We want our own steering servo for 1:10 touring cars. Club racers keep asking for a low-profile one that glows blue, so they can see that the car is live. I expect about 10,000 a year, and parts plus labour should come to around €25 each. We're a small gear-cutting and moulding shop. Our finest gear cutter is module 0.3, and assembly is by hand, with screwdrivers and a soldering iron.

It has to drop into cars that people already own. The servo posts are 42 mm apart and there's 22 mm of width between neighbours. Screws are M3 on a 50 x 10 mm pattern, through the usual rubber bushes, which want 4.4 mm holes. The output sits on the long centreline, 13.7 mm in from the nearer pair of screws, because the steering link won't move. From the posts' top face down to the chassis plate is 24 mm, and the whole thing, output included, can be 38 mm tall. The post at the output end unscrews from the chassis and has a 10 mm wide window for the lead, starting 12 mm below its top. Horns are the 23-tooth, 5.9 mm kind with an M3 screw, and the link usually pulls at 20 mm. Keep it under 55 g.

On 6 V I need 0.93 N m at stall, 0.3 N m for as long as the driver leans on it, and 60° in 0.13 s unloaded, drawing 13 W at most. It should steer 60° each way with less than 1.5° of slop at the horn. It takes the normal 1 to 2 ms pulse through a three-pin receiver plug at 2.54 mm pitch. Tracks are dry but dusty.

**Design reasoning**

**What the car fixes**

The posts leave room for a case of 41 x 21 mm. The output lies 25 − 13.7 = 11.3 mm from the middle, so only 9.2 mm from the end of the case. That limits the last wheel to a radius of about 8 mm.

At stall the link pulls with 0.93 N m / 20 mm = 47 N, just above the upper bearing. The last wheel's teeth carry 0.93 N m / 7.8 mm = 119 N. These two loads size the output, its bearings and the case.

**A motor that fits the height and the price**

A brushed, iron-cored motor of 16 x 12 mm suits the cost aim. A brushless one needs three-phase drive and rotor sensing. The motor stands upright. Laid flat it would take 16 mm of height in place of 12, which, under the same gears, brings the servo from 34.4 to 38.4 mm, over the limit, and it would need a crown or bevel mesh.

At a current limit of 2.15 A the motor gives 5.2 mN m, and it runs free at 20,000 rpm. With 78% efficiency assumed, the torque needs a ratio of at least 0.93 / (0.0052 x 0.78) = 229. The speed, 462°/s, allows at most 120,000 / 462 = 260.

**Four meshes in a 21 mm case**

The last mesh has 13 and 39 teeth of module 0.4. Its wheel is 15.96 mm over the tips and leaves about 1 mm of wall at the case's end. It gives only 3:1. Two more meshes would then need about 9:1 each, which at 9 teeth and module 0.3 means a wheel about 24 mm across. So there are three more of module 0.3: 9:40, 11:45 and 10:46. The total is 251:1, inside the window.

The first and third gears turn on one 2 mm pin, and the second stands 8.4 mm away. That puts its axis 1.05 mm from the motor's. The case allows its 13.8 mm wheel only about 2 mm to the side, not enough to clear the motor pinion. The second gear therefore stands on a bridge over that pinion, and its wheel is a cup that hangs round the bridge.

**Teeth and bearings under 119 N**

Contact stress in the last mesh is 0.418 x √(127 N x 205,000 MPa / (3 mm x 0.667 mm)) = 1,500 MPa. That rules out brass and plastic. The third gear and the second pinion are hardened 42CrMo4, and the output is hardened 420 stainless. Their hardness is still to be specified. The second mesh carries only 11 N and the first under 4 N, so their wheels and the motor pinion are brass and the first pinion is bronze.

The third gear puts about 167 N on the pin. As a point load between bushes 8.8 mm apart, this bends it with about 347 N mm / 0.785 mm³ = 440 MPa, so the pin is hardened steel. Bronze runs on steel in every plain radial bearing of the gear train.

The output has two 6 x 10 x 2.5 ball bearings, 7.5 mm apart at their centres. The lower one can't have a seat rising from the deck: with walls it would reach 6.2 mm from the output's axis, and the first wheel passes at 4.25 mm. It sits inside the output gear, on a hollow post. Teeth and link, with the link at the spline's mid-height, together load it with up to 94 + 23 = 117 N. At 3.85 mm above the deck this gives about 10 MPa of bending at the post's 7.8 mm foot. Ribs tie the post to the walls below the deck.

**Knowing the angle, and stopping**

A potentiometer sits under the deck. Its split D shaft passes through the post and springs into the output gear, so that joint has no play. A magnetic sensor wouldn't wear, but adds a magnet and a chip; the cost aim decides.

The controller allows 90° each way. A lug on the output meets ribs in the upper case at 97°, with 0.93 N m / 6.7 mm = 139 N on 2.6 x 2.0 mm, or 27 MPa.

**Three shells, moulded**

At 10,000 a year moulds pay, where milled aluminium would cost machine time on every case and weigh twice as much for the same walls. The upper and middle cases are glass-filled nylon. One mould half of the middle case forms the post and locates both lower bushes, which keeps the gear centres close at their lower ends. Backlash of 0.03 to 0.06 mm a mesh allows centres 0.04 mm too close; whether the mouldings keep to that is to be measured.

The bottom cover is clear polycarbonate from a textured cavity. It spreads the light of one blue LED under the board, so no separate window is needed.

The pinions and compound wheels are turned and hobbed. Each compound gear is a pinion whose shortened teeth press into a broached wheel. The output gear combines teeth, spline, lug and D socket, so it is metal injection moulded; only its thread and bearing seats are cut afterwards.

**Board and lead**

The board lies flat above the cover, with all its parts underneath. The model has only the bare board yet; the parts have 1.5 mm of height. Motor tags and potentiometer pins solder straight into it. Four transistors drive and brake the motor. After 1.5 s of stall the controller cuts the current to 0.7 A, because a stalled winding takes 2.15² x 2.5 = 11.6 W. Three wires leave through a rubber grommet that the shells squeeze by 0.4 mm.

Motor, potentiometer, ball bearings, centre pin, screws and the lead with its plug are bought.

**Putting it together by hand**

Motor, potentiometer and board go into the middle case from below, and five joints are soldered from the open side. Then, from above, come the pin, first gear, second gear, output and third gear, and grease. The upper case goes on over the shafts. Four 2 x 18 mm screws from below hold all three shells. Gears and ball bearings also need a press: does your shop have one? For service, the gears come out once the upper case is off; a new motor means unsoldering the board.

**Check against the brief**

- Posts and width: met, 41 x 21 mm in 42 x 22 mm. The grommet stands 3 mm out, 7.6 mm wide, inside the 10 mm window, so that post has to be off while the servo goes in.
- Screw pattern, output position, spline and horn screw: met, 50 x 10 mm with 4.4 mm holes, 13.7 mm, 23 teeth on 5.9 mm, M3.
- Height: met, 34.4 of 38 mm over the output and 21.5 of 24 mm below the posts' face.
- Mass: met, 46.5 of 55 g.
- Stall torque: 5.2 mN m x 251 x 0.78 = 1.02 N m with a cool motor, to be tested because the efficiency is assumed. At 100 °C the winding has about 30% more resistance and passes only about 1.85 A, which gives 0.88 N m: missed when hot. Before release it takes a stronger motor of the same size and free speed, one that still gives 0.93 / (251 x 0.78) = 4.75 mN m within 2.1 A at 100 °C, to be tested hot because magnets weaken too. Measure the gears' efficiency before choosing it: below 78% the motor must give more. At 1.02 N m the tooth loads are a tenth above those given here.
- Lasting 0.3 N m: running free takes about 0.15 A, so 0.7 A gives (0.7 − 0.15) / (2.15 − 0.15) x 1.02 = 0.28 N m: missed. The controller must allow about 0.75 A; heating is to be tested.
- Speed: 478°/s, or 0.126 s per 60° once running. From standstill the rotor must first run up, which adds about ½ x 3.8 g x (5.75 mm)² x 2,094 rad/s / 5.2 mN m = 0.025 s. That makes 0.15 s: missed by this sum, and to be tested. Question to the buyer before release: does 0.13 s count from standstill? If so, the stronger motor also needs a much lighter, coreless rotor, which costs more: at 478°/s only 0.13 − 0.126 = 0.004 s is left for the run-up, a sixth of the present 0.025 s. Whether one that light can be had in this size is still to be checked. The model still has the present iron-cored motor: neither the stronger motor nor the lighter rotor is in it yet.
- Power: 12.9 W for the motor and 0.11 W for logic and LED make 13.01 W: just missed. The current limit must drop to 2.1 A; to be tested.
- Travel: met, 90° each way for the 60° asked.
- Slop: the teeth give 0.34°. With bores and bearings I estimate just under 1°; to be tested.
- Pulse and plug: plug met, three sockets at 2.54 mm; the 1 to 2 ms pulse is specified, and to be tested.
- Blue glow: provided; its brightness in daylight is to be tested.
- Dust: stepped lips cover the seams, but the shaft has no seal. To be tested; if dust gets in, it needs one.
- €25: not costed; quotes are needed before release. The brushed motor, potentiometer, moulded shells and one-piece output serve it.

Weak spots: there is no slip clutch, so a crash goes into the teeth. Do the cars have a servo saver? If not, one must be added. The plastic post may sway by an estimated 0.03 mm under 100 N, with a local peak of about 33 MPa, and 28% more at 1.02 N m; both are to be tested. The potentiometer wears. The case screws form their threads in plastic, which limits how often it can be opened.

design.py (build123d, millimetres) builds the pieces and their assembly, and ends with product, the parts list, where each made piece names the folder of its shop programs. Its other words: bodies: what moves as one, the first standing still; joins: how the copies of a body hold; joints: a tree, each at 0 in the pose drawn; stops: copies that meet at the end of a range; couples: gears, screws, belts and cables; cables: drawn only; order: each copy with the way it comes from, and how far; show: about six seconds of the product at work; yearly: how many are made in a year; spec: the ratings, loads, sizes and flows of such a product; drives: what moves each axis; tools: tool points with their payload. Part 1 of 2:

FILE: design.py
"""Low-profile digital RC servo with metal gears and a lit bottom cover: 6 V, 0.93 N m, 0.13 s per 60 degrees."""

import math

from build123d import *


# ---- Case, outside
CASE_L, CASE_W, CASE_H, CASE_R = 41, 21, 31, 1
DRAFT = 0.5
LOWER_SEAM, UPPER_SEAM, SHOULDER = 5.9, 15.2, 28.8
SEAM_BREAK, EDGE_R, SHOULDER_R, TAB_ROOT_R = 0.15, 0.3, 0.6, 0.4
CROWN_L, CROWN_W, CROWN_R, CROWN_SLOPE = 36.8, 20, 1.2, 13
TAB_SPAN, TAB_W, TAB_Z, TAB_T = 56, 18, 21.5, 2.5
TAB_HOLE, TAB_PITCH_X, TAB_PITCH_Y = 4.4, 50, 10  # for servo mounting bushes and 3 mm screws
NOTCH_R, NOTCH_DEEP = 3, 1.1
RECESS_X, RECESS_L, RECESS_W, RECESS_DEEP = 9.2, 14.2, 16, 0.35
LABEL_T, LABEL_PLAY = 0.1, 0.15
COVER_SLOPE = 4

# ---- Case, inside
WALL, CEILING, LEDGE = 1.2, 29.7, 27.6  # upper case
MIDDLE_WALL, DECK_UNDER, DECK = 2.05, 16, 17.4
COVER_WALL, COVER_FLOOR, COVER_BOSS_R, LIP_Z = 1.05, 1, 2.6, 4.5
FIT = 0.05  # a side, between the shells
CRUSH, CRUSH_D, CRUSH_PITCH_X, CRUSH_PITCH_Y = 0.04, 1.6, 24, 8  # ribs on the deck's spigot that centre the upper case without play
PILOT_FIT = 0.01  # a side, round the motor's nose and the potentiometer
RIB, BOSS_WALL, LEAD_IN = 1, 1, 0.3
SCREW_PITCH_X, SCREW_PITCH_Y = 35.6, 15.6
SCREW_D, SCREW_L, SCREW_HEAD, SCREW_HEAD_H = 2, 18, 3, 0.9
SCREW_CLEAR, SCREW_PILOT, SCREW_BOSS_R = 2.3, 1.7, 2
SCREW_SEAT, COUNTERBORE = 4, 3.3
WHEEL_GAP = 0.3  # between tooth tips and the case
FLOAT = 0.15  # end play of what lies between two shells

# ---- Gear train: module, pinion's teeth, wheel's teeth, the pinion's shift (the wheel has its negative), backlash
# Post and bushes are placed by one half of the mould, to 0.02; the backlash lets each mesh run 0.04 too close, the motor's 0.08.
MESH_1 = (0.3, 9, 40, 0.45, 0.06)  # module 0.3 is the finest that can be hobbed
MESH_2 = (0.3, 11, 45, 0.5, 0.04)
MESH_3 = (0.3, 10, 46, 0.5, 0.03)
MESH_4 = (0.4, 13, 39, 0.5, 0.03)
PRESSURE_ANGLE = 20
ADDENDUM, DEDENDUM, ROOT_ROUND = 0.95, 1.25, 0.25  # in modules: the tips are turned short, for a wider land and more room in the roots
PINION_BACKLASH = 0.01  # the wheel takes the rest


def pinion_of(mesh):
    return mesh[0], mesh[1], mesh[3], PINION_BACKLASH


def wheel_of(mesh):
    return mesh[0], mesh[2], -mesh[3], mesh[4] - PINION_BACKLASH


def centres(mesh):
    return mesh[0] * (mesh[1] + mesh[2]) / 2


def ratio(mesh):
    return mesh[2] / mesh[1]


def tip_d(gear):
    module, teeth, shift, _ = gear
    return module * (teeth + 2 * (shift + ADDENDUM))


def root_d(gear):
    module, teeth, shift, _ = gear
    return module * (teeth + 2 * (shift - DEDENDUM))


OUTPUT_X = -11.3
CENTRE_X = OUTPUT_X + centres(MESH_4)
SECOND_X = CENTRE_X + centres(MESH_2)
MOTOR_X = CENTRE_X + centres(MESH_1)
TRAVEL, OVERRUN = 90, 7  # each way: the controller's range, and on to the stops; the motor brakes from full speed in 6 degrees

# ---- Centre pin, bushes and compound gears
PIN_D, CENTRE_PIN_L, PIN_BORE = 2, 12.8, 2.03  # the first and third gear are reamed to this after they are pressed together
BUSH_D, BUSH_L, BUSH_BORE, BUSH_LEAD_IN, BUSH_PROUD = 3, 2, 2.01, 0.15, 0.1  # the pin slips into its two bushes
BUSH_GROOVE, BUSH_GROOVE_D = 0.6, 2.7  # keys it into the moulding
ARBOR_D, ARBOR_L = 1.98, 1.9  # the second pinion is solid, with a ground journal at each end that runs in a bush
PIN_BOSS_D, BRIDGE_D, BRIDGE_UNDER, BRIDGE_GAP = 5, 6, 20.1, 0.2  # the first gear drops past the bridge onto its pin
GEAR_BUSH_D, GEAR_BUSH_PRESS = 3, 0.014  # lines the hardened third pinion
PRESS, END_PLAY, BREAK = 0.02, 0.05, 0.1
FIRST_Z, SECOND_Z, FIRST_FACE, SECOND_FACE, THIRD_FACE = 18.6, 22.6, 0.9, 1.3, 2  # the first and second gear stand on their bushes
STEP = FLOAT + 0.25  # from one gear up to the next that passes over it: 0.25 is left when the lower has used all its end play
CUP_D, CUP_BORE, CUP_FLOOR = 8.4, 6.6, 22.75
FIRST_STUB, SECOND_STUB, THIRD_STUB = 3.5, 3.3, 5.6  # the pinions' teeth are turned down to these where they key into their wheels
MOTOR_PINION_Z, MOTOR_PINION_L, MOTOR_PINION_PILOT, MOTOR_PINION_PLAY = 17.8, 2, 0.8, 0.02

# ---- Output
SPLINE_D, SPLINE_ROOT, SPLINE_TEETH, SPLINE_LAND = 5.9, 5.2, 23, 0.15  # 23-tooth servo horn spline
SPLINE_PROUD, SPLINE_BREAK, SHAFT_HOLE = 3.4, 0.3, 6.2
SPLINE_Z = 30.4  # where its teeth end
HORN_THREAD, HORN_THREAD_L, HORN_CORE, HORN_HOLE_L, HORN_SINK = 3, 5.5, 2.5, 7.2, 3.2  # M3 horn screw
HUB_Z, HUB_D, OUTPUT_FACE, SHAFT_D = 20, 12, 3, 6.4
BEARING_BORE, BEARING_D, BEARING_W = 6, 10, 2.5  # MR106, one above and one below the wheel
RING_T, RING_PRESS, RING_SLIP, RELIEF = 0.6, 0.01, 0.01, 0.2  # the outer rings are pressed in; the inner ones slip onto post and journal
POST_SHOULDER, POST_FOOT, POST_ROOT_R, POST_BORE = 7, 7.8, 0.5, 3.4
SOCKET_DEEP, SOCKET_GRIP, SOCKET_FLOAT = 2.5, 0.08, 0.2  # a D that squeezes the potentiometer's split shaft, and is long the other way
LUG_W, LUG_R = 2.6, 8  # it meets the stops with 140 N at stall
STOP_RIB, STRUT_L, STRUT_W, STRUT_ANGLE = 2.2, 12, 1.6, 35

# ---- Motor and potentiometer
MOTOR_D, MOTOR_L, MOTOR_SHAFT, MOTOR_FLAT, MOTOR_NOSE, MOTOR_NOSE_L = 16, 12, 1, 0.1, 4, 0.8
END_CAP_D, END_CAP_L = 15, 0.8  # of nylon: it carries the tags, and keeps the steel can 1.5 from the board
MOTOR_SCREW, MOTOR_SCREW_L, MOTOR_SCREW_R, MOTOR_TAP_L = 1.6, 3, 5.5, 2.2
MOTOR_SCREW_ANGLE = 75  # each way from +x: the holes aren't opposite, so the motor fits one way round
TAG_PITCH, TAG_L, TAG_HOLE = 11, 2.2, 1.3
CRADLE_Z, CRADLE_W = 10, 10
POT_D, POT_H, POT_FACE, POT_KEY_W, POT_KEY_H = 10, 5.5, 13.5, 1.2, 0.8
POT_SHAFT, POT_SHAFT_TOP, POT_FLAT, POT_SLIT, POT_SLIT_L = 3, 24.8, 0.8, 0.4, 5.4
POT_EAR_PITCH, POT_EAR_T, POT_EAR_W, POT_SEAT_H = 13.6, 1, 3, 1.5
POT_SCREW, POT_SCREW_L, POT_SCREW_HEAD, POT_PILOT = 1.7, 5, 2.5, 1.35
POT_PIN_X, POT_PIN_L, PIN_PITCH = 3, 6.2, 2.54  # its pins go straight through the board

# ---- Board, lead and plug
BOARD_L, BOARD_W, BOARD_T, BOARD_Z, BOARD_CORNER = 36, 17, 0.8, 2.5, 5.3
BOARD_POSTS, BOARD_LAP, BOARD_MOTOR_HOLE = (-7.5, 12), 1, 4.4
LEAD_PAD_X, LEAD_PAD_PITCH, LEAD_HOLE, POT_HOLE = -12.8, 2.1, 1, 1.1
WIRE_D = 1.3
GROMMET_W, GROMMET_H, GROMMET_LIP, GROMMET_NOSE = 6, 3.4, 0.8, 2.2
GROMMET_SQUEEZE = 0.4  # the shells press it onto the wires, by a fifth of its rubber
PLUG_X, PLUG_L, PLUG_W, PLUG_T = -110, 14, 7.9, 2.7  # servo plug for a 2.54 mm receiver header

# Heights in the gear chamber, from the deck up
SECOND_WHEEL_Z = FIRST_Z + FIRST_FACE + STEP
THIRD_Z = SECOND_WHEEL_Z + SECOND_FACE + STEP
GEAR_BUSH_Z = THIRD_Z - BUSH_PROUD  # its end stands on the first pinion
OUTPUT_WHEEL_Z = THIRD_Z + BREAK
OUTPUT_WHEEL_TOP = OUTPUT_WHEEL_Z + OUTPUT_FACE
THIRD_WHEEL_Z = OUTPUT_WHEEL_TOP + STEP
CUP_TOP = THIRD_WHEEL_Z - STEP
LUG_TOP = THIRD_WHEEL_Z + THIRD_FACE
UPPER_BEARING_Z = LUG_TOP + STEP
BUSH_Z = UPPER_BEARING_Z - BUSH_PROUD
GEARS_TOP = BUSH_Z - FLOAT
PIN_Z = FIRST_Z - BUSH_L
THIRD_L, GEAR_BUSH_L = GEARS_TOP - THIRD_Z, GEARS_TOP - GEAR_BUSH_Z
SOCKET_Z = HUB_Z + BEARING_W + RELIEF
SHAFT_TOP = CASE_H + SPLINE_PROUD

UPPER_SEAT, JOURNAL = BEARING_D - 2 * PRESS, BEARING_BORE - RING_SLIP
POST_D, LOWER_SEAT = BEARING_BORE - RING_SLIP, BEARING_D - RING_PRESS
UPPER_BUSHES = [Location((x, 0, BUSH_Z)) for x in (CENTRE_X, SECOND_X)]
LOWER_BUSHES = [Location((x, 0, z), (180, 0, 0)) for x, z in ((CENTRE_X, FIRST_Z), (SECOND_X, SECOND_Z))]
BOARD_TOP = BOARD_Z + BOARD_T
POT_Z = POT_FACE - POT_H
LABEL_L, LABEL_W = RECESS_L - 2 * LABEL_PLAY, RECESS_W - 2 * LABEL_PLAY
SCREWS = [(i * SCREW_PITCH_X / 2, j * SCREW_PITCH_Y / 2) for i in (-1, 1) for j in (-1, 1)]
MOTOR_HOLES = [(MOTOR_SCREW_R * math.cos(math.radians(MOTOR_SCREW_ANGLE)), j * MOTOR_SCREW_R * math.sin(math.radians(MOTOR_SCREW_ANGLE))) for j in (-1, 1)]
MOTOR_SCREWS = [(MOTOR_X + x, y) for x, y in MOTOR_HOLES]
MOTOR_TAGS = [(MOTOR_X, j * TAG_PITCH / 2) for j in (-1, 1)]
POT_SCREWS = [(OUTPUT_X, j * POT_EAR_PITCH / 2) for j in (-1, 1)]
LEAD_PADS = [(LEAD_PAD_X, j * LEAD_PAD_PITCH) for j in (-1, 0, 1)]
POT_PADS = [(OUTPUT_X + POT_PIN_X, j * PIN_PITCH) for j in (-1, 0, 1)]
UP = (Align.CENTER, Align.CENTER, Align.MIN)
DOWN = (Align.CENTER, Align.CENTER, Align.MAX)


# ---- Sketches that several pieces share
def level(z):
    return Plane.XY.offset(z)


def room_outline(wall, boss_r, z):
    """The inside of a shell: its outline less the wall, with a boss round each corner screw."""
    with BuildSketch(level(z)) as room:
        Rectangle(CASE_L - 2 * wall, CASE_W - 2 * wall)
        with GridLocations(SCREW_PITCH_X + 2 * boss_r, SCREW_PITCH_Y + 2 * boss_r, 2, 2):
            RectangleRounded(4 * boss_r, 4 * boss_r, boss_r, mode=Mode.SUBTRACT)
    return room.sketch


def drafted_room(wall, boss_r, z0, z1, slope=DRAFT):
    """That outline from z0, narrowing toward z1."""
    lean = abs(z1 - z0) * math.tan(math.radians(slope))
    with BuildPart() as room:
        loft([room_outline(wall, boss_r, z0), room_outline(wall + lean, boss_r + lean, z1)], ruled=True)
    return room.part


def toothed(gear, thinner=0):
    """An involute gear's outline with round roots, and a tooth on +x."""
    module, teeth, shift, backlash = gear
    alpha = math.radians(PRESSURE_ANGLE)
    base, root, tip = module * teeth / 2 * math.cos(alpha), root_d(gear) / 2, tip_d(gear) / 2
    thick = module * (math.pi / 2 + 2 * shift * math.tan(alpha)) - backlash - thinner
    heel = root + ROOT_ROUND * module
    foot = max(base, heel)

    def point(r, side, tooth):
        roll = math.acos(min(base / r, 1))
        half = thick / (module * teeth) + math.tan(alpha) - alpha - math.tan(roll) + roll
        turn = 2 * math.pi * tooth / teeth + side * half
        return r * math.cos(turn), r * math.sin(turn)

    edges = []
    for k in range(teeth):
        for side in (-1, 1):
            edges.append(Edge.make_three_point_arc(*(point(r, side, k) for r in (foot, (foot + tip) / 2, tip))))
            if foot > heel:
                edges.append(Edge.make_line(point(heel, side, k), point(foot, side, k)))
        edges.append(Edge.make_three_point_arc(point(tip, -1, k), point(tip, 0, k), point(tip, 1, k)))
        edges.append(Edge.make_three_point_arc(point(heel, 1, k), point(root, 0, k + 0.5), point(heel, -1, k + 1)))
    return Face(Wire(edges))


def serrated():
    """The spline's outline: straight-sided teeth, with a land on each tip and in each root."""
    points = []
    for k in range(2 * SPLINE_TEETH):
        d = SPLINE_ROOT if k % 2 else SPLINE_D
        for side in (-1, 1):
            turn = math.pi * k / SPLINE_TEETH + side * SPLINE_LAND / d
            points.append((d / 2 * math.cos(turn), d / 2 * math.sin(turn)))
    return Face(Wire.make_polygon(points))


def keyed_hole(gear, stub):
    """The broached hole that grips a pinion's shortened teeth by their tips and flanks."""
    with BuildSketch() as hole:
        add(toothed(gear, thinner=PRESS))
        Circle((stub - PRESS) / 2, mode=Mode.INTERSECT)
    return hole.sketch


def flatted(d, flat, longer=0):
    """A round with a flat of that depth on +x, drawn out along the flat by longer."""
    with BuildSketch() as section:
        if longer:
            SlotCenterToCenter(longer, d, rotation=90)
        else:
            Circle(d / 2)
        with Locations((d - flat, 0)):
            Rectangle(d, 2 * d, mode=Mode.SUBTRACT)
    return section.sketch


def half_section(points):
    """A turned outline of (diameter, z) points, to be revolved about z."""
    with BuildSketch(Plane.XZ) as section:
        with BuildLine():
            Polyline([(d / 2, z) for d, z in points], close=True)
        make_face()
    return section.sketch


def lead_in(x, y, z, d, way, size=LEAD_IN):
    """The cone that chamfers the mouth of a hole which runs from z in that way (1 up, -1 down)."""
    return Solid.make_cone(d / 2 + size, d / 2, size, Plane((x, y, z), z_dir=(0, 0, way)))


def cored_hole(x, y, z0, z1, d):
    """A moulded hole, d across at its mouth z0, with draft up to z1."""
    return Solid.make_cone(d / 2, d / 2 - (z1 - z0) * math.tan(math.radians(DRAFT)), z1 - z0, Plane((x, y, z0)))


# ---- Shells
def make_upper_case():
    with BuildPart() as case:
        # Walls, drafted both ways from the tabs' underside
        with BuildSketch(level(TAB_Z)) as outline:
            RectangleRounded(CASE_L, CASE_W, CASE_R)
        extrude(outline.sketch, SHOULDER - TAB_Z, taper=DRAFT)
        with BuildSketch(-level(TAB_Z)):
            RectangleRounded(CASE_L, CASE_W, CASE_R)
        extrude(amount=TAB_Z - UPPER_SEAM, taper=DRAFT)
        fillet(case.edges().group_by(Axis.Z)[-1], SHOULDER_R)
        chamfer(case.edges().group_by(Axis.Z)[0], SEAM_BREAK)
        # Crown with the label's recess
        with BuildSketch(level(SHOULDER)) as crown:
            RectangleRounded(CROWN_L, CROWN_W, CROWN_R)
        extrude(amount=CASE_H - SHOULDER, taper=CROWN_SLOPE)
        extrude(crown.sketch, -SHOULDER_R)
        fillet(case.edges().group_by(Axis.Z)[-1], EDGE_R)
        with Locations((RECESS_X, 0, CASE_H)):
            Box(RECESS_L, RECESS_W, RECESS_DEEP, align=DOWN, mode=Mode.SUBTRACT)
        # Mounting tabs
        with BuildSketch(level(TAB_Z)):
            RectangleRounded(TAB_SPAN, TAB_W, CASE_R)
        extrude(amount=TAB_T, taper=DRAFT)
        tops = case.edges().filter_by(Axis.Y).filter_by_position(Axis.Z, TAB_Z + TAB_T - FIT, TAB_Z + TAB_T + FIT)
        fillet(tops.filter_by_position(Axis.X, -CASE_L / 2, CASE_L / 2), TAB_ROOT_R)
        with BuildSketch(level(TAB_Z)):
            with GridLocations(TAB_PITCH_X, TAB_PITCH_Y, 2, 2):
                Circle(TAB_HOLE / 2)
            with GridLocations(TAB_SPAN + 2 * (NOTCH_R - NOTCH_DEEP), 0, 2, 1):
                Circle(NOTCH_R)
        extrude(amount=TAB_T, mode=Mode.SUBTRACT)
        # Gear chamber
        add(drafted_room(WALL, SCREW_BOSS_R, UPPER_SEAM, LEDGE), mode=Mode.SUBTRACT)
        add(cored_hole(OUTPUT_X, 0, UPPER_SEAM, LEDGE, tip_d(wheel_of(MESH_4)) + 2 * WHEEL_GAP), mode=Mode.SUBTRACT)
        with BuildSketch(level(LEDGE)):
            Rectangle(CROWN_L - 2 * WALL, CROWN_W - 2 * WALL)
        under_crown = extrude(amount=CEILING - LEDGE, taper=CROWN_SLOPE, mode=Mode.PRIVATE)
        add(under_crown & drafted_room(WALL, SCREW_BOSS_R + RELIEF, LEDGE, CEILING), mode=Mode.SUBTRACT)
        # Bosses for the bearing and the bushes, and their ribs
        with BuildSketch(level(UPPER_BEARING_Z)):
            with Locations((OUTPUT_X, 0)):
                Circle(BEARING_D / 2 + WALL)
            with Locations((CENTRE_X, 0), (SECOND_X, 0)):
                Circle(PIN_BOSS_D / 2)
                Rectangle(RIB, CASE_W - 2 * WALL)
            Rectangle(CROWN_L - WALL, RIB)
        extrude(amount=CEILING - UPPER_BEARING_Z)
        # Two stops
        rib = stop_rib()
        add([rib, rib.mirror(Plane.XZ)])
        # Bearing seat, relieved over the inner ring
        with Locations((OUTPUT_X, 0, UPPER_BEARING_Z)):
            Cylinder(UPPER_SEAT / 2, BEARING_W, align=UP, mode=Mode.SUBTRACT)
            Cylinder(BEARING_D / 2 - RING_T, BEARING_W + RELIEF, align=UP, mode=Mode.SUBTRACT)
            Cylinder(SHAFT_HOLE / 2, CASE_H - UPPER_BEARING_Z, align=UP, mode=Mode.SUBTRACT)
        add(lead_in(OUTPUT_X, 0, UPPER_BEARING_Z, UPPER_SEAT, 1), mode=Mode.SUBTRACT)
        # The bushes are moulded in, on core pins whose ends leave the floor that traps the centre pin
        with Locations(UPPER_BUSHES):
            add(bush_room(), mode=Mode.SUBTRACT)
            Cylinder(BUSH_BORE / 2, CEILING - BUSH_Z, align=UP, mode=Mode.SUBTRACT)
        # Screw holes
        for x, y in SCREWS:
            add(cored_hole(x, y, UPPER_SEAM, LEDGE - WALL, SCREW_PILOT), mode=Mode.SUBTRACT)
            add(lead_in(x, y, UPPER_SEAM, SCREW_PILOT - BREAK, 1), mode=Mode.SUBTRACT)
    return case.part


def stop_rib():
    """A rib from the side wall, which the lug meets with its whole flank, and a strut behind it that runs past the third wheel into that wall."""
    with BuildPart() as rib:
        with BuildSketch(level(CEILING)) as root:
            with Locations(Location((OUTPUT_X, 0), 180 - TRAVEL - OVERRUN)), Locations((0, -LUG_W / 2)):
                Rectangle(CASE_W, STOP_RIB, align=(Align.MIN, Align.MAX))
            with Locations(Location((CENTRE_X, 0), STRUT_ANGLE)), Locations((0, tip_d(wheel_of(MESH_3)) / 2 + WHEEL_GAP)):
                Rectangle(STRUT_L, STRUT_W, align=(Align.CENTER, Align.MIN))
        extrude(root.sketch, THIRD_WHEEL_Z - CEILING, taper=DRAFT)
        add(drafted_room(WALL / 2, SCREW_BOSS_R, THIRD_WHEEL_Z, CEILING, COVER_SLOPE), mode=Mode.INTERSECT)
        add(cored_hole(OUTPUT_X, 0, THIRD_WHEEL_Z, CEILING, BEARING_D + 2 * (LEAD_IN + BREAK)), mode=Mode.SUBTRACT)
    return rib.part


def make_middle_case():
    with BuildPart() as case:
        with BuildSketch(level(LOWER_SEAM)):
            RectangleRounded(CASE_L, CASE_W, CASE_R)
        extrude(amount=UPPER_SEAM - LOWER_SEAM, taper=DRAFT)
        chamfer(case.edges().group_by(Axis.Z)[-1], SEAM_BREAK)
        # Lip into the cover
        add(drafted_room(COVER_WALL + FIT, COVER_BOSS_R + FIT, LOWER_SEAM, LIP_Z, COVER_SLOPE))
        # The raised deck is the spigot for the upper case
        add(drafted_room(WALL + FIT, SCREW_BOSS_R + FIT, UPPER_SEAM, DECK))
        chamfer(case.edges().group_by(Axis.Z)[-1], LEAD_IN)
        inset = 2 * (WALL - CRUSH) + CRUSH_D
        with BuildSketch(level(UPPER_SEAM)):
            for pitches in ((CRUSH_PITCH_X, CASE_W - inset), (CASE_L - inset, CRUSH_PITCH_Y)):
                with GridLocations(*pitches, 2, 2):
                    Circle(CRUSH_D / 2)
        extrude(amount=DECK - LEAD_IN - UPPER_SEAM, taper=COVER_SLOPE)
        # Room for motor and potentiometer
        step_z = UPPER_SEAM - WALL
        add(drafted_room(MIDDLE_WALL, SCREW_BOSS_R, LIP_Z, step_z), mode=Mode.SUBTRACT)
        add(drafted_room(MIDDLE_WALL + 3 * FIT, SCREW_BOSS_R + BOSS_WALL, step_z, DECK_UNDER), mode=Mode.SUBTRACT)
        # Motor cradle
        with BuildSketch(-level(DECK_UNDER)):
            with Locations((MOTOR_X, 0)):
                Circle(MOTOR_D / 2 + FIT + WALL)
                Circle(MOTOR_D / 2 + FIT, mode=Mode.SUBTRACT)
                Rectangle(CASE_L, CRADLE_W, mode=Mode.INTERSECT)
        extrude(amount=DECK_UNDER - CRADLE_Z, taper=DRAFT)
        # The post goes on under the deck, where ribs tie it to a ring and to the walls; the potentiometer seats on them
        with BuildSketch(-level(DECK_UNDER)):
            with Locations((OUTPUT_X, 0)):
                Circle(POT_D / 2 + WALL)
                Circle(POT_D / 2 + PILOT_FIT, mode=Mode.SUBTRACT)
                Circle(POST_D / 2)
                Rectangle(WALL, POT_D + WALL)
            with Locations((WALL + LEAD_IN - CASE_L / 2, 0)):
                Rectangle(MOTOR_X - MOTOR_D / 2 + CASE_L / 2 - 2 * WALL, WALL, align=(Align.MIN, Align.CENTER))
        extrude(amount=DECK_UNDER - POT_FACE)
        # Seat ring, with a gap for the potentiometer's key, and screw bosses
        with BuildSketch(-level(POT_FACE)):
            with Locations((OUTPUT_X, 0)):
                Circle(POT_D / 2 + WALL)
                Circle(POT_D / 2 + PILOT_FIT, mode=Mode.SUBTRACT)
                Rectangle(POT_D, POT_KEY_W + 2 * BREAK, align=(Align.MAX, Align.CENTER), mode=Mode.SUBTRACT)
        extrude(amount=POT_SEAT_H)
        add(lead_in(OUTPUT_X, 0, POT_FACE - POT_SEAT_H, POT_D + 2 * PILOT_FIT, 1), mode=Mode.SUBTRACT)
        with BuildSketch(-level(DECK_UNDER)):
            with Locations([(x, y + math.copysign(POT_SCREW / 2, y)) for x, y in POT_SCREWS]):
                SlotCenterToCenter(POT_SCREW, 2 * POT_SCREW, rotation=90)
            Rectangle(CASE_L, CASE_W - 2 * (WALL + LEAD_IN), mode=Mode.INTERSECT)
        extrude(amount=DECK_UNDER - POT_Z - POT_EAR_T, taper=DRAFT)
        with Locations([(x, y, POT_Z) for x, y in POT_SCREWS]):
            Cylinder(POT_PILOT / 2, DECK_UNDER - POT_Z, align=UP, mode=Mode.SUBTRACT)
        # Ribs that the board bears on
        with BuildSketch(-level(DECK_UNDER)):
            with Locations([(x, j * (BOARD_W - BOARD_LAP) / 2) for x in BOARD_POSTS for j in (-1, 1)]):
                Rectangle(WALL, 2 * BOARD_LAP - RELIEF)
        extrude(amount=DECK_UNDER - BOARD_TOP, taper=DRAFT)
        # Post for the lower bearing, round the potentiometer's shaft
        with Locations((OUTPUT_X, 0, DECK)):
            Cone(POST_FOOT / 2, POST_SHOULDER / 2, HUB_Z - DECK, align=UP)
            Cylinder(POST_D / 2, HUB_Z + BEARING_W - RELIEF - DECK, align=UP)
        chamfer(case.faces().sort_by(Axis.Z)[-1].edges(), LEAD_IN)
        fillet(case.edges().filter_by(lambda e: e.geom_type == GeomType.CIRCLE and math.isclose(e.radius, POST_FOOT / 2)), POST_ROOT_R)
        add(post_bore(), mode=Mode.SUBTRACT)
        # Bridge over the motor pinion, which carries the second gear
        with BuildSketch(level(DECK)):
            with Locations((SECOND_X, 0)):
                Circle(BRIDGE_D / 2)
            with Locations((CENTRE_X, 0)):
                Circle(tip_d(wheel_of(MESH_1)) / 2 + BRIDGE_GAP, mode=Mode.SUBTRACT)
        extrude(amount=SECOND_Z - BUSH_PROUD - DECK, taper=DRAFT)
        add(pinion_chamber(), mode=Mode.SUBTRACT)
        # Boss for the centre pin; its bush and the bridge's are moulded in
        with Locations((CENTRE_X, 0, DECK)):
            Cylinder(PIN_BOSS_D / 2, FIRST_Z - STEP + FLOAT - DECK, align=UP)
        with Locations(LOWER_BUSHES):
            add(bush_room(), mode=Mode.SUBTRACT)
        # Screw holes and the grommet's notch
        with Locations([(x, y, DECK_UNDER) for x, y in MOTOR_SCREWS]):
            Cylinder(MOTOR_SCREW / 2 + 2 * FIT, DECK - DECK_UNDER, align=UP, mode=Mode.SUBTRACT)
        add([cored_hole(x, y, LOWER_SEAM, UPPER_SEAM, SCREW_CLEAR) for x, y in SCREWS], mode=Mode.SUBTRACT)
        add(grommet_notch(LIP_Z, 1), mode=Mode.SUBTRACT)
    return case.part


def pinion_chamber():
    """Centres the motor's nose and runs up into the bridge."""
    with BuildPart() as chamber:
        with BuildSketch(level(DECK_UNDER)):
            with Locations((MOTOR_X, 0)):
                Circle(MOTOR_NOSE / 2 + PILOT_FIT)
        extrude(amount=BRIDGE_UNDER - DECK_UNDER, taper=DRAFT)
        add(lead_in(MOTOR_X, 0, DECK_UNDER, MOTOR_NOSE, 1, RELIEF))
    return chamber.part


def post_bore():
    """The way for the potentiometer's shaft."""
    return cored_hole(OUTPUT_X, 0, POT_FACE, HUB_Z + BEARING_W - RELIEF, POST_BORE)


def bush_room():
    """What a pin bush on its core pin leaves free of plastic."""
    with BuildPart() as room:
        add(make_pin_bush())
        Cylinder(BUSH_BORE / 2 + BUSH_LEAD_IN, BUSH_L, align=UP)
    return room.part


def grommet_notch(start, way):
    """Half of the window for the grommet, from a shell's rim upward (1) or downward (-1)."""
    with BuildPart() as notch:
        with BuildSketch(Plane((0, 0, start), x_dir=(1, 0, 0), z_dir=(0, 0, way))):
            with Locations(((MIDDLE_WALL - CASE_L) / 2, 0)):
                Rectangle(2 * MIDDLE_WALL, GROMMET_W + 2 * FIT)
        extrude(amount=abs(LOWER_SEAM - start) + (GROMMET_H - GROMMET_SQUEEZE) / 2, taper=DRAFT)
    return notch.part


def make_bottom_cover():
    with BuildPart() as cover:
        with BuildSketch(-level(LOWER_SEAM)):
            RectangleRounded(CASE_L, CASE_W, CASE_R)
        extrude(amount=LOWER_SEAM, taper=COVER_SLOPE)
        fillet(cover.edges().group_by(Axis.Z)[0], EDGE_R)
        # The tray between the corner bosses
        add(drafted_room(COVER_WALL, COVER_BOSS_R, LOWER_SEAM, COVER_FLOOR, COVER_SLOPE), mode=Mode.SUBTRACT)
        # Posts that back the board up
        with BuildSketch(level(COVER_FLOOR)):
            with Locations([(x, j * BOARD_W / 2) for x in BOARD_POSTS for j in (-1, 1)]):
                Rectangle(WALL, 2 * BOARD_LAP)
        extrude(amount=BOARD_Z - FLOAT - COVER_FLOOR, taper=DRAFT)
        # Counterbored screw holes
        add([cored_hole(x, y, 0, SCREW_SEAT, COUNTERBORE) for x, y in SCREWS], mode=Mode.SUBTRACT)
        with Locations(SCREWS):
            Cylinder(SCREW_D / 2 + 2 * FIT, LOWER_SEAM, align=UP, mode=Mode.SUBTRACT)
        add(grommet_notch(LOWER_SEAM, -1), mode=Mode.SUBTRACT)
    return cover.part


def make_label():
    with BuildPart() as label:
        with BuildSketch():
            RectangleRounded(LABEL_L, LABEL_W, CASE_R / 2)
        extrude(amount=LABEL_T)
    return label.part


def make_grommet():
    """Along x, with the case's outer face at x = 0."""
    with BuildPart() as grommet:
        with BuildSketch(Plane.YZ):
            Rectangle(GROMMET_W, GROMMET_H)
        extrude(amount=MIDDLE_WALL + FIT)
        with BuildSketch(Plane.YZ.offset(-GROMMET_LIP), Plane.YZ.offset(MIDDLE_WALL + FIT)):
            RectangleRounded(GROMMET_W + 2 * GROMMET_LIP, GROMMET_H, GROMMET_LIP / 2)
        extrude(amount=GROMMET_LIP)
        with BuildSketch(-Plane.YZ.offset(-GROMMET_LIP)):
            RectangleRounded(GROMMET_W + GROMMET_LIP / 2, GROMMET_H, WIRE_D)
        extrude(amount=GROMMET_NOSE, taper=5)
        add(lead_way(GROMMET_W), mode=Mode.SUBTRACT)
    return grommet.part


def lead_way(reach):
    """The slot that grips the three wires."""
    with BuildPart() as way:
        with BuildSketch(Plane.YZ):
            SlotOverall(3 * WIRE_D, WIRE_D)
        extrude(amount=reach, both=True)
    return way.part


# ---- Gears. Each blank is a turned outline of (diameter, z) points, standing on z = 0.
def pinion_blank(gear, bore, stub, length, stub_l):
    """Its stub is at the bottom."""
    tip = tip_d(gear)
    return [(bore, 0), (stub - 2 * BREAK, 0), (stub, BREAK), (stub, stub_l), (tip, stub_l), (tip, length - BREAK), (tip - 2 * BREAK, length), (bore, length)]


def on_arbor(blank):
    """That blank made solid, with a journal at each end."""
    length, end = blank[-1][1] + 2 * ARBOR_L, ARBOR_D - 2 * LEAD_IN
    return [(0, 0), (end, 0), (ARBOR_D, LEAD_IN), *((d, z + ARBOR_L) for d, z in blank), (ARBOR_D, length - LEAD_IN), (end, length), (0, length)]


FIRST_PINION = pinion_blank(pinion_of(MESH_2), PIN_BORE, FIRST_STUB, GEAR_BUSH_Z - FIRST_Z, FIRST_FACE)
SECOND_PINION = on_arbor(pinion_blank(pinion_of(MESH_3), ARBOR_D, SECOND_STUB, GEARS_TOP - SECOND_Z, CUP_TOP - SECOND_Z))
THIRD_PINION = pinion_blank(pinion_of(MESH_4), GEAR_BUSH_D, THIRD_STUB, THIRD_L, GEARS_TOP - THIRD_WHEEL_Z)
MOTOR_TIP = tip_d(pinion_of(MESH_1))
MOTOR_PINION = [(MOTOR_PINION_PILOT, 0), (MOTOR_TIP, 0), (MOTOR_TIP, MOTOR_PINION_L - BREAK), (MOTOR_TIP - 2 * BREAK, MOTOR_PINION_L), (MOTOR_PINION_PILOT, MOTOR_PINION_L)]


def pinion(blank, gear):
    with BuildPart() as part:
        revolve(half_section(blank), Axis.Z)
        extrude(toothed(gear), blank[-1][1], dir=(0, 0, 1), mode=Mode.INTERSECT)
    return part.part


def make_first_pinion():
    with BuildPart() as gear:
        add(pinion(FIRST_PINION, pinion_of(MESH_2)))
        add(lead_in(0, 0, 0, PIN_BORE, 1, BREAK), mode=Mode.SUBTRACT)
    return gear.part


def make_second_pinion():
    return pinion(SECOND_PINION, pinion_of(MESH_3))


def make_third_pinion():
    return pinion(THIRD_PINION, pinion_of(MESH_4))


def make_motor_pinion():
    with BuildPart() as gear:
        add(pinion(MOTOR_PINION, pinion_of(MESH_1)))
        extrude(flatted(MOTOR_SHAFT + MOTOR_PINION_PLAY, MOTOR_FLAT), MOTOR_PINION_L, dir=(0, 0, 1), mode=Mode.SUBTRACT)
    return gear.part


def make_first_wheel():
    with BuildPart() as wheel:
        extrude(toothed(wheel_of(MESH_1)), FIRST_FACE, dir=(0, 0, 1))
        extrude(keyed_hole(pinion_of(MESH_2), FIRST_STUB), FIRST_FACE, dir=(0, 0, 1), mode=Mode.SUBTRACT)
    return wheel.part


def make_second_wheel():
    """A cup that hangs over the bridge."""
    with BuildPart() as wheel:
        Cylinder(CUP_D / 2, CUP_TOP - SECOND_WHEEL_Z, align=UP)
        chamfer(wheel.edges().group_by(Axis.Z)[-1], LEAD_IN)
        extrude(toothed(wheel_of(MESH_2)), SECOND_FACE, dir=(0, 0, 1))
        Cylinder(CUP_BORE / 2, CUP_FLOOR - SECOND_WHEEL_Z, align=UP, mode=Mode.SUBTRACT)
        extrude(keyed_hole(pinion_of(MESH_3), SECOND_STUB), CUP_TOP - SECOND_WHEEL_Z, dir=(0, 0, 1), mode=Mode.SUBTRACT)
    return wheel.part


def make_third_wheel():
    with BuildPart() as wheel:
        extrude(toothed(wheel_of(MESH_3)), THIRD_FACE, dir=(0, 0, 1))
        extrude(keyed_hole(pinion_of(MESH_4), THIRD_STUB), THIRD_FACE, dir=(0, 0, 1), mode=Mode.SUBTRACT)
    return wheel.part


def output_blank():
    """The output gear's round outside, from the hub up to the spline's end."""
    points = [(0, HUB_Z), (HUB_D - 2 * RELIEF, HUB_Z), (HUB_D, HUB_Z + RELIEF), (HUB_D, OUTPUT_WHEEL_TOP), (SHAFT_D, OUTPUT_WHEEL_TOP),
              (SHAFT_D, UPPER_BEARING_Z - FLOAT), (JOURNAL, UPPER_BEARING_Z - FLOAT), (JOURNAL, SPLINE_Z - RELIEF), (SPLINE_D, SPLINE_Z),
              (SPLINE_D, SHAFT_TOP - SPLINE_BREAK), (SPLINE_D - 2 * SPLINE_BREAK, SHAFT_TOP), (0, SHAFT_TOP)]
    return [(d, z - HUB_Z) for d, z in points]


def make_output_gear():
    length = SHAFT_TOP - HUB_Z
    with BuildPart() as gear:
        revolve(half_section(output_blank()), Axis.Z)
        # Spline
        with BuildSketch(level(SPLINE_Z - HUB_Z)):
            Circle(SPLINE_D)
            add(serrated(), mode=Mode.SUBTRACT)
        extrude(amount=SHAFT_TOP - SPLINE_Z, mode=Mode.SUBTRACT)
        # Wheel, and on it the stop lug
        with BuildSketch(level(OUTPUT_WHEEL_Z - HUB_Z)):
            add(toothed(wheel_of(MESH_4)))
        extrude(amount=OUTPUT_FACE)
        with BuildSketch(level(OUTPUT_WHEEL_TOP - HUB_Z)):
            Rectangle(LUG_R, LUG_W, align=(Align.MAX, Align.CENTER))
            Circle(LUG_R, mode=Mode.INTERSECT)
        extrude(amount=LUG_TOP - OUTPUT_WHEEL_TOP)
        # Bearing recess, relieved over the inner ring
        Cylinder(LOWER_SEAT / 2, BEARING_W, align=UP, mode=Mode.SUBTRACT)
        Cylinder(BEARING_D / 2 - RING_T, SOCKET_Z - HUB_Z, align=UP, mode=Mode.SUBTRACT)
        add(lead_in(0, 0, 0, LOWER_SEAT, 1), mode=Mode.SUBTRACT)
        # Socket for the potentiometer's shaft
        socket, mouth = (flatted(POT_SHAFT - SOCKET_GRIP + 2 * wider, POT_FLAT, 2 * SOCKET_FLOAT) for wider in (0, LEAD_IN))
        extrude(level(SOCKET_Z - HUB_Z) * socket, SOCKET_DEEP, mode=Mode.SUBTRACT)
        loft([level(SOCKET_Z - HUB_Z) * mouth, level(SOCKET_Z + LEAD_IN - HUB_Z) * socket], ruled=True, mode=Mode.SUBTRACT)
        # Tapped and countersunk hole for the horn screw
        with Locations((0, 0, length)):
            Cylinder(HORN_THREAD / 2, HORN_THREAD_L, align=DOWN, mode=Mode.SUBTRACT)
            Cylinder(HORN_CORE / 2, HORN_HOLE_L, align=DOWN, mode=Mode.SUBTRACT)
        add(lead_in(0, 0, length, HORN_THREAD, -1, (HORN_SINK - HORN_THREAD) / 2), mode=Mode.SUBTRACT)
    return gear.part


def plain_bush(outside, bore, length):
    """Its thrust face is z = 0; the pin enters from there."""
    with BuildPart() as bush:
        Cylinder(outside / 2, length, align=UP)
        chamfer(bush.edges().group_by(Axis.Z)[-1], BUSH_LEAD_IN)
        Cylinder(bore / 2, length, align=UP, mode=Mode.SUBTRACT)
        add(lead_in(0, 0, 0, bore, 1, BUSH_LEAD_IN), mode=Mode.SUBTRACT)
    return bush.part


def make_pin_bush():
    with BuildPart() as bush:
        add(plain_bush(BUSH_D, BUSH_BORE, BUSH_L))
        with BuildSketch(level((BUSH_L - BUSH_GROOVE) / 2)):
            Circle(BUSH_D)
            Circle(BUSH_GROOVE_D / 2, mode=Mode.SUBTRACT)
        extrude(amount=BUSH_GROOVE, mode=Mode.SUBTRACT)
    return bush.part


def make_gear_bush():
    return plain_bush(GEAR_BUSH_D + GEAR_BUSH_PRESS, PIN_BORE, GEAR_BUSH_L)


def make_board():
    with BuildPart() as board:
        with BuildSketch() as outline:
            Rectangle(BOARD_L, BOARD_W)
            chamfer(outline.vertices(), BOARD_CORNER)
            for places, d in (([(MOTOR_X, 0)], BOARD_MOTOR_HOLE), (MOTOR_TAGS, TAG_HOLE), (LEAD_PADS, LEAD_HOLE), (POT_PADS, POT_HOLE)):
                with Locations(places):
                    Circle(d / 2, mode=Mode.SUBTRACT)
        extrude(amount=BOARD_T)
    return board.part


# ---- Bought parts
def make_motor_can():
    """Its front face is z = 0."""
    with BuildPart() as can:
        Cylinder(MOTOR_D / 2, MOTOR_L - END_CAP_L, align=DOWN)
        fillet(can.edges().group_by(Axis.Z)[-1], 0.5)
        Cylinder(END_CAP_D / 2, MOTOR_L, align=DOWN)
        with Locations((0, 0, -MOTOR_L / 2)):
            Cylinder(MOTOR_NOSE / 2, MOTOR_L + 2 * MOTOR_NOSE_L)
            Cylinder(MOTOR_D / 2 - 2, MOTOR_L - 2 * MOTOR_TAP_L - 0.6, mode=Mode.SUBTRACT)
        with Locations((0, 0, MOTOR_NOSE_L)):
            Cylinder(MOTOR_SHAFT / 2 + PRESS, MOTOR_L + MOTOR_NOSE_L, align=DOWN, mode=Mode.SUBTRACT)
        with Locations(MOTOR_HOLES):
            Cylinder(MOTOR_SCREW / 2, MOTOR_TAP_L, align=DOWN, mode=Mode.SUBTRACT)
        with Locations([(0, y, -MOTOR_L) for _, y in MOTOR_TAGS]):
            Box(1, 0.3, TAG_L, align=DOWN)
    return can.part


def make_motor_rotor():
    with BuildPart() as rotor:
        top = MOTOR_PINION_Z + MOTOR_PINION_L - DECK_UNDER
        with Locations((0, 0, top)):
            Cylinder(MOTOR_SHAFT / 2, top + MOTOR_L - END_PLAY, align=DOWN)
        chamfer(rotor.edges().group_by(Axis.Z)[-1], BREAK / 2)
        with BuildSketch(level(top - MOTOR_PINION_L)):
            Circle(MOTOR_SHAFT)
            add(flatted(MOTOR_SHAFT, MOTOR_FLAT), mode=Mode.SUBTRACT)
        extrude(amount=MOTOR_PINION_L, mode=Mode.SUBTRACT)
        with Locations((0, 0, -MOTOR_L / 2)):
            Cylinder(MOTOR_D / 2 - 2.25, MOTOR_L - 2 * MOTOR_TAP_L - 0.8)
    return rotor.part


def make_pot_body():
    """Its underside is z = 0."""
    with BuildPart() as body:
        Cylinder(POT_D / 2, POT_H, align=UP)
        chamfer(body.edges().group_by(Axis.Z)[-1], LEAD_IN)
        with Locations((-POT_D / 2, 0, 0)):
            Box(2 * POT_KEY_H, POT_KEY_W, POT_H - LEAD_IN, align=UP)
        with BuildSketch():
            SlotCenterToCenter(POT_EAR_PITCH, POT_EAR_W, rotation=90)
            with GridLocations(0, POT_EAR_PITCH, 1, 2):
                Circle(POT_SCREW / 2 + FIT, mode=Mode.SUBTRACT)
        extrude(amount=POT_EAR_T)
        with Locations([(POT_PIN_X, y) for _, y in POT_PADS]):
            Box(0.3, 0.8, POT_PIN_L, align=DOWN)
        chamfer(body.edges().group_by(Axis.Z)[0].filter_by(Axis.X), LEAD_IN)
        with Locations((0, 0, POT_EAR_T)):
            Cylinder(POT_SHAFT / 2 + PRESS, POT_H, align=UP, mode=Mode.SUBTRACT)
            Cylinder(POT_D / 2 - 1, 1.6, align=UP, mode=Mode.SUBTRACT)
    return body.part


def make_pot_shaft():
    with BuildPart() as shaft:
        with Locations((0, 0, POT_EAR_T + END_PLAY)):
            Cylinder(POT_SHAFT / 2, POT_SHAFT_TOP - POT_Z - POT_EAR_T - END_PLAY, align=UP)
            Cylinder(POT_D / 2 - 1.2, 1.5, align=UP)
        with BuildSketch(level(POT_SHAFT_TOP - POT_Z)):
            Circle(POT_SHAFT)
            add(flatted(POT_SHAFT, POT_FLAT), mode=Mode.SUBTRACT)
        extrude(amount=-POT_SLIT_L, mode=Mode.SUBTRACT)
        chamfer(shaft.edges().group_by(Axis.Z)[-1], LEAD_IN)
        # The slit leaves two springy halves, which take up all play in the output gear
        with Locations((-POT_FLAT / 2, 0, POT_SHAFT_TOP - POT_Z)):
            Box(POT_SLIT, 2 * POT_SHAFT, POT_SLIT_L, align=DOWN, mode=Mode.SUBTRACT)
    return shaft.part


def make_inner_ring():
    with BuildPart() as ring:
        Cylinder(BEARING_BORE / 2 + RING_T, BEARING_W, align=UP)
        Cylinder(BEARING_BORE / 2, BEARING_W, align=UP, mode=Mode.SUBTRACT)
    return ring.part


def make_outer_ring():
    with BuildPart() as ring:
        Cylinder(BEARING_D / 2, BEARING_W, align=UP)
        chamfer(ring.edges().filter_by(GeomType.CIRCLE), BREAK)
        Cylinder(BEARING_D / 2 - RING_T, BEARING_W, align=UP, mode=Mode.SUBTRACT)
        with Locations((0, 0, BEARING_W / 2)):
            Cylinder(BEARING_D / 2 - RING_T, BEARING_W - 2 * RELIEF)
        Cylinder(BEARING_BORE / 2 + RING_T + PRESS, BEARING_W, align=UP, mode=Mode.SUBTRACT)
    return ring.part


def make_centre_pin():
    with BuildPart() as pin:
        Cylinder(PIN_D / 2, CENTRE_PIN_L, align=UP)
        chamfer(pin.edges().filter_by(GeomType.CIRCLE), RELIEF)
    return pin.part


def make_screw(d, length, head, high):
    """Pan head with a cross recess; the shank points to -z."""
    with BuildPart() as screw:
        Cylinder(head / 2, high, align=UP)
        fillet(screw.edges().group_by(Axis.Z)[-1], high / 2)
        Cylinder(d / 2, length, align=DOWN)
        chamfer(screw.edges().group_by(Axis.Z)[0], d / 8)
        with BuildSketch(-level(high)):
            Rectangle(head * 0.55, head * 0.14)
            Rectangle(head * 0.14, head * 0.55)
        extrude(amount=high * 0.7, mode=Mode.SUBTRACT)
    return screw.part


def make_plug():
    """The wires enter at x = 0; two bevelled edges key it to the receiver."""
    with BuildPart() as plug:
        with Locations((-PLUG_L / 2, 0, PLUG_T / 2)):
            Box(PLUG_L, PLUG_W, PLUG_T)
        chamfer(plug.edges().filter_by(Axis.X).group_by(Axis.Z)[0], 0.6)
        for y in (-PIN_PITCH, 0, PIN_PITCH):
            with Locations((-PLUG_L, y, PLUG_T / 2)):
                Box(PLUG_L, 0.9, 0.9, mode=Mode.SUBTRACT)
            with Locations((0, y, PLUG_T / 2)):
                Box(2, 1.7, 1.7, mode=Mode.SUBTRACT)
            with Locations((-PLUG_L / 2, y, PLUG_T)):
                Box(2, 1.5, 1, mode=Mode.SUBTRACT)
    return plug.part


def in_mesh(wheel_angle, mesh, toward):
    """The angle of the pinion that lies toward that side of its wheel."""
    return toward + 180 + 180 / mesh[1] - (wheel_angle - toward) * ratio(mesh)

THIRD_ANGLE = in_mesh(0, MESH_4, 0)
SECOND_ANGLE = in_mesh(THIRD_ANGLE, MESH_3, 0)
FIRST_ANGLE = in_mesh(SECOND_ANGLE, MESH_2, 180)
MOTOR_ANGLE = in_mesh(FIRST_ANGLE, MESH_1, 0)

if __name__ == "__main__":
    FLIP = (180, 0, 0)
    case_screw = make_screw(SCREW_D, SCREW_L, SCREW_HEAD, SCREW_HEAD_H)
    pot_screw = make_screw(POT_SCREW, POT_SCREW_L, POT_SCREW_HEAD, SCREW_HEAD_H)
    motor_screw = make_screw(MOTOR_SCREW, MOTOR_SCREW_L, 3.2, 1.3)
    bush = make_pin_bush()
    assembly = Compound(children=[
        Location() * make_middle_case(),  # Middle case-1
        Location() * make_upper_case(),  # Upper case-1
        Location() * make_bottom_cover(),  # Bottom cover-1
        Location((RECESS_X, 0, CASE_H - RECESS_DEEP)) * make_label(),  # Label-1
        *[Location((x, y, SCREW_SEAT), FLIP) * case_screw for x, y in SCREWS],  # Case screw
        Location((MOTOR_X, 0, DECK_UNDER)) * make_motor_can(),  # Motor can-1
        Location((MOTOR_X, 0, DECK_UNDER), MOTOR_ANGLE) * make_motor_rotor(),  # Motor rotor-1
        *[Location((x, y, DECK)) * motor_screw for x, y in MOTOR_SCREWS],  # Motor screw
        Location((MOTOR_X, 0, MOTOR_PINION_Z), MOTOR_ANGLE) * make_motor_pinion(),  # Motor pinion-1
        Location((CENTRE_X, 0, PIN_Z)) * make_centre_pin(),  # Centre pin-1
        *[place * bush for place in UPPER_BUSHES + LOWER_BUSHES],  # Pin bush
        Location((CENTRE_X, 0, FIRST_Z), FIRST_ANGLE) * make_first_wheel(),  # First wheel-1
        Location((CENTRE_X, 0, FIRST_Z), FIRST_ANGLE) * make_first_pinion(),  # First pinion-1
        Location((SECOND_X, 0, SECOND_WHEEL_Z), SECOND_ANGLE) * make_second_wheel(),  # Second wheel-1
        Location((SECOND_X, 0, SECOND_Z - ARBOR_L), SECOND_ANGLE) * make_second_pinion(),  # Second pinion-1
        Location((CENTRE_X, 0, THIRD_WHEEL_Z), THIRD_ANGLE) * make_third_wheel(),  # Third wheel-1
        Location((CENTRE_X, 0, GEARS_TOP), THIRD_ANGLE) * Rotation(FLIP) * make_third_pinion(),  # Third pinion-1
        Location((CENTRE_X, 0, GEAR_BUSH_Z)) * make_gear_bush(),  # Gear bush-1
        Location((OUTPUT_X, 0, HUB_Z)) * make_output_gear(),  # Output gear-1
        Location((OUTPUT_X, 0, HUB_Z)) * make_inner_ring(),  # Lower bearing inner ring-1
        Location((OUTPUT_X, 0, HUB_Z)) * make_outer_ring(),  # Lower bearing outer ring-1
        Location((OUTPUT_X, 0, UPPER_BEARING_Z)) * make_inner_ring(),  # Upper bearing inner ring-1
        Location((OUTPUT_X, 0, UPPER_BEARING_Z)) * make_outer_ring(),  # Upper bearing outer ring-1
        Location((OUTPUT_X, 0, POT_Z)) * make_pot_body(),  # Potentiometer body-1
        Location((OUTPUT_X, 0, POT_Z)) * make_pot_shaft(),  # Potentiometer shaft-1
        *[Location((x, y, POT_Z), FLIP) * pot_screw for x, y in POT_SCREWS],  # Potentiometer screw
        Location((0, 0, BOARD_Z)) * make_board(),  # Control board-1
        Location((-CASE_L / 2, 0, LOWER_SEAM)) * make_grommet(),  # Grommet-1
        Location((PLUG_X, 0, 0)) * make_plug(),  # Plug-1
    ])


def made(folder, material, finish):
    return {"folder": folder, "material": material, "finish": finish}


def bought(name, material, finish, grams, **more):
    return {"bought": name, "material": material, "finish": finish, "grams": grams, **more}


def shank(d, pitch, length):
    return [{"male": True, "d": d, "pitch": pitch, "from": [0, 0, 0], "to": [0, 0, -length]}]


def hinge(name, x, z, **more):
    return {"name": name, "type": "hinge", "on": "case", "moves": name, "at": [x, 0, z], "axis": [0, 0, 1], **more}


def lead(k, finish):
    """One wire of the ribbon: from its pad, through the grommet, down to the floor and into the plug."""
    y, out = k * WIRE_D, [-1, 0, 0]
    return {"d": WIRE_D, "finish": finish, "through": [
        ["case", [LEAD_PAD_X, k * LEAD_PAD_PITCH, BOARD_TOP], [-0.7, 0, 0.7]],
        ["case", [MIDDLE_WALL + GROMMET_LIP - CASE_L / 2, y, LOWER_SEAM], out],
        ["case", [-GROMMET_NOSE - CASE_L / 2, y, LOWER_SEAM], out],
        ["case", [-31, y, 3.2], [-1, 0, -0.35]],
        ["case", [-42, y, 1.5], [-1, 0, -0.06]],
        ["case", [-70, y, WIRE_D / 2], out],
        ["case", [PLUG_X + 12, y, WIRE_D / 2], out],
        ["case", [PLUG_X - 1, k * PIN_PITCH, PLUG_T / 2], out]]}


MOTOR = "brushed DC servo motor 16 x 12, iron core, nylon end cap, 6 V, 2.5 ohm, 20500 rpm, stall 5.9 mN m at 2.4 A, 1 mm shaft with a flat"
POT = "servo potentiometer 10 mm, 5k linear, 220 deg, with a key, board pins and a split 3 mm plastic D shaft"
MR106 = "ball bearing MR106, 6 x 10 x 2.5"
STEEL, BRONZE = "alloy steel 42CrMo4", "phosphor bronze"

product = {
    "name": "Low-profile RC servo with blue LED",
    "yearly": 10000,
    "pieces": {
        "Upper case": made("upper_case", "PA6-GF30", "#242426 plastic"),
        "Middle case": made("middle_case", "PA6-GF30", "#242426 plastic"),
        "Bottom cover": made("bottom_cover", "PC", "clear"),
        "Label": made("label", "PET", "#343a42 plastic"),
        "Grommet": made("grommet", "rubber NBR", "black rubber"),
        "Motor pinion": made("motor_pinion", "brass C360", "brass"),
        "First wheel": made("first_wheel", "brass C360", "brass"),
        "First pinion": made("first_pinion", BRONZE, "bronze"),  # it is its own bush, and carries only 11 N at stall
        "Second wheel": made("second_wheel", "brass C360", "brass"),
        "Second pinion": made("second_pinion", STEEL, "steel"),
        "Third wheel": made("third_wheel", STEEL, "steel"),
        "Third pinion": made("third_pinion", STEEL, "steel"),
        "Output gear": made("output_gear", "stainless steel 420", "stainless steel"),
        "Pin bush": made("pin_bush", BRONZE, "bronze"),
        "Gear bush": made("gear_bush", BRONZE, "bronze"),
        "Control board": made("control_board", "FR4", "green"),
        "Motor can": bought(MOTOR, "steel", "zinc steel", 11, threads=[
            {"male": False, "d": MOTOR_SCREW, "pitch": 0.35, "from": [x, y, 0], "to": [x, y, -MOTOR_TAP_L]} for x, y in MOTOR_HOLES]),
        "Motor rotor": bought(MOTOR, "steel", "copper", 3.8),
        "Potentiometer body": bought(POT, "PBT-GF30", "blue plastic", 0.7),
        "Potentiometer shaft": bought(POT, "PBT-GF30", "black plastic", 0.25),
        "Lower bearing inner ring": bought(MR106, "bearing steel 100Cr6", "steel", 0.22),
        "Lower bearing outer ring": bought(MR106, "bearing steel 100Cr6", "steel", 0.38),
        "Upper bearing inner ring": bought(MR106, "bearing steel 100Cr6", "steel", 0.22),
        "Upper bearing outer ring": bought(MR106, "bearing steel 100Cr6", "steel", 0.38),
        "Centre pin": bought("hardened and ground steel pin 2 h6 x 12.8, length +0/-0.2", "hardened steel, 60 HRC", "ground steel", 0.32),
        "Case screw": bought("thread-forming screw 2 x 18, pan head 3, cross recess PH0", "steel", "nickel", 0.45, threads=shank(SCREW_D, -0.6, SCREW_L)),
        "Potentiometer screw": bought("thread-forming screw 1.7 x 5, pan head 2.5, cross recess PH0", "steel", "nickel", 0.1, threads=shank(POT_SCREW, -0.5, POT_SCREW_L)),
        "Motor screw": {"bought": "ISO7045 M1.6x3"},  # set with thread locker
        "Plug": bought("servo plug, 3 crimped sockets at 2.54 mm, keyed, 6 V 3 A", "PA6", "black plastic", 0.5),
    },
    "bodies": {
        "case": ["Middle case-1"],
        "output": ["Output gear-1", "Lower bearing outer ring-1", "Upper bearing inner ring-1", "Potentiometer shaft-1"],
        "third gear": ["Third wheel-1", "Third pinion-1", "Gear bush-1"],
        "second gear": ["Second wheel-1", "Second pinion-1"],
        "first gear": ["First wheel-1", "First pinion-1"],
        "rotor": ["Motor rotor-1", "Motor pinion-1"],
    },
    "joins": [
        ["Motor pinion-1", "Motor rotor-1", "glue"],  # the flat drives it; retaining compound keeps it on
        ["First pinion-1", "First wheel-1", "press"],
        ["Second pinion-1", "Second wheel-1", "press"],
        ["Third pinion-1", "Third wheel-1", "press"],
        ["Gear bush-1", "Third pinion-1", "press"],
        ["Lower bearing outer ring-1", "Output gear-1", "press"],
        ["Upper bearing outer ring-1", "Upper case-1", "press"],
        *[["Upper case-1", f"Pin bush-{k}", "overmould"] for k in (1, 2)],
        *[["Middle case-1", f"Pin bush-{k}", "overmould"] for k in (3, 4)],
        ["Control board-1", "Motor can-1", "solder"],
        ["Control board-1", "Potentiometer body-1", "solder"],
        ["Label-1", "Upper case-1", "glue"],
    ],
    "joints": [
        hinge("output", OUTPUT_X, OUTPUT_WHEEL_TOP, range=[-TRAVEL, TRAVEL]),
        hinge("third gear", CENTRE_X, THIRD_WHEEL_Z),
        hinge("second gear", SECOND_X, CUP_TOP),
        hinge("first gear", CENTRE_X, FIRST_Z + FIRST_FACE),
        hinge("rotor", MOTOR_X, DECK_UNDER),
    ],
    "stops": [{"joint": "output", "at": way * (TRAVEL + OVERRUN), "between": ["Output gear-1", "Upper case-1"]} for way in (-1, 1)],
    "couples": [
        {"follows": "third gear", "drive": "output", "ratio": -ratio(MESH_4), "between": ["Third pinion-1", "Output gear-1"]},
        {"follows": "second gear", "drive": "third gear", "ratio": -ratio(MESH_3), "between": ["Second pinion-1", "Third wheel-1"]},
        {"follows": "first gear", "drive": "second gear", "ratio": -ratio(MESH_2), "between": ["First pinion-1", "Second wheel-1"]},
        {"follows": "rotor", "drive": "first gear", "ratio": -ratio(MESH_1), "between": ["Motor pinion-1", "First wheel-1"]},
    ],
    # At the bridge's 2.15 A the motor gives 5.2 mN m; free, it runs at 20000 rpm. 251:1 at 78% makes that 1.0 N m at stall and 478 degrees a second unloaded.
    "drives": [{"joint": "output", "by": ["Motor can-1", "Motor rotor-1"], "rated": 0.3, "peak": 0.93, "speed": 462, "brake": False}],
    # A servo is rated by its torque; the payload is an estimate of what the bare spline carries along its axis
    "tools": [{"on": "Output gear-1", "at": [OUTPUT_X, 0, SHAFT_TOP], "payload_kg": 1}],
    # Supply: 6 V, 2.2 A at most, from the receiver through the plug and the red and black wires (22 AWG, 3 A) to J1.
    # Logic: 3.3 V, 10 mA, from the board's regulator, for the controller and the potentiometer.
    # Motor: its tags are soldered into M1. The bridge Q1 to Q4 (5 A) drives and brakes it; the shunt R9 holds it to 2.15 A, in a reversal too.
    # After 1.5 s of stall (12 K in the winding), or when the heat that it reckons from the current reaches 100 C, the controller cuts back to 0.7 A.
    # Potentiometer: its three pins are soldered into RV1; its wiper goes to the controller's ADC.
    # Command: pulses of 1 to 2 ms on the white wire. LED: 6 V through 330 ohms, 9 mA. There is no holding brake and no stop button: cutting the supply stops it.
    "cables": [lead(-1, "black plastic"), lead(0, "#c0392b plastic"), lead(1, "white plastic")],
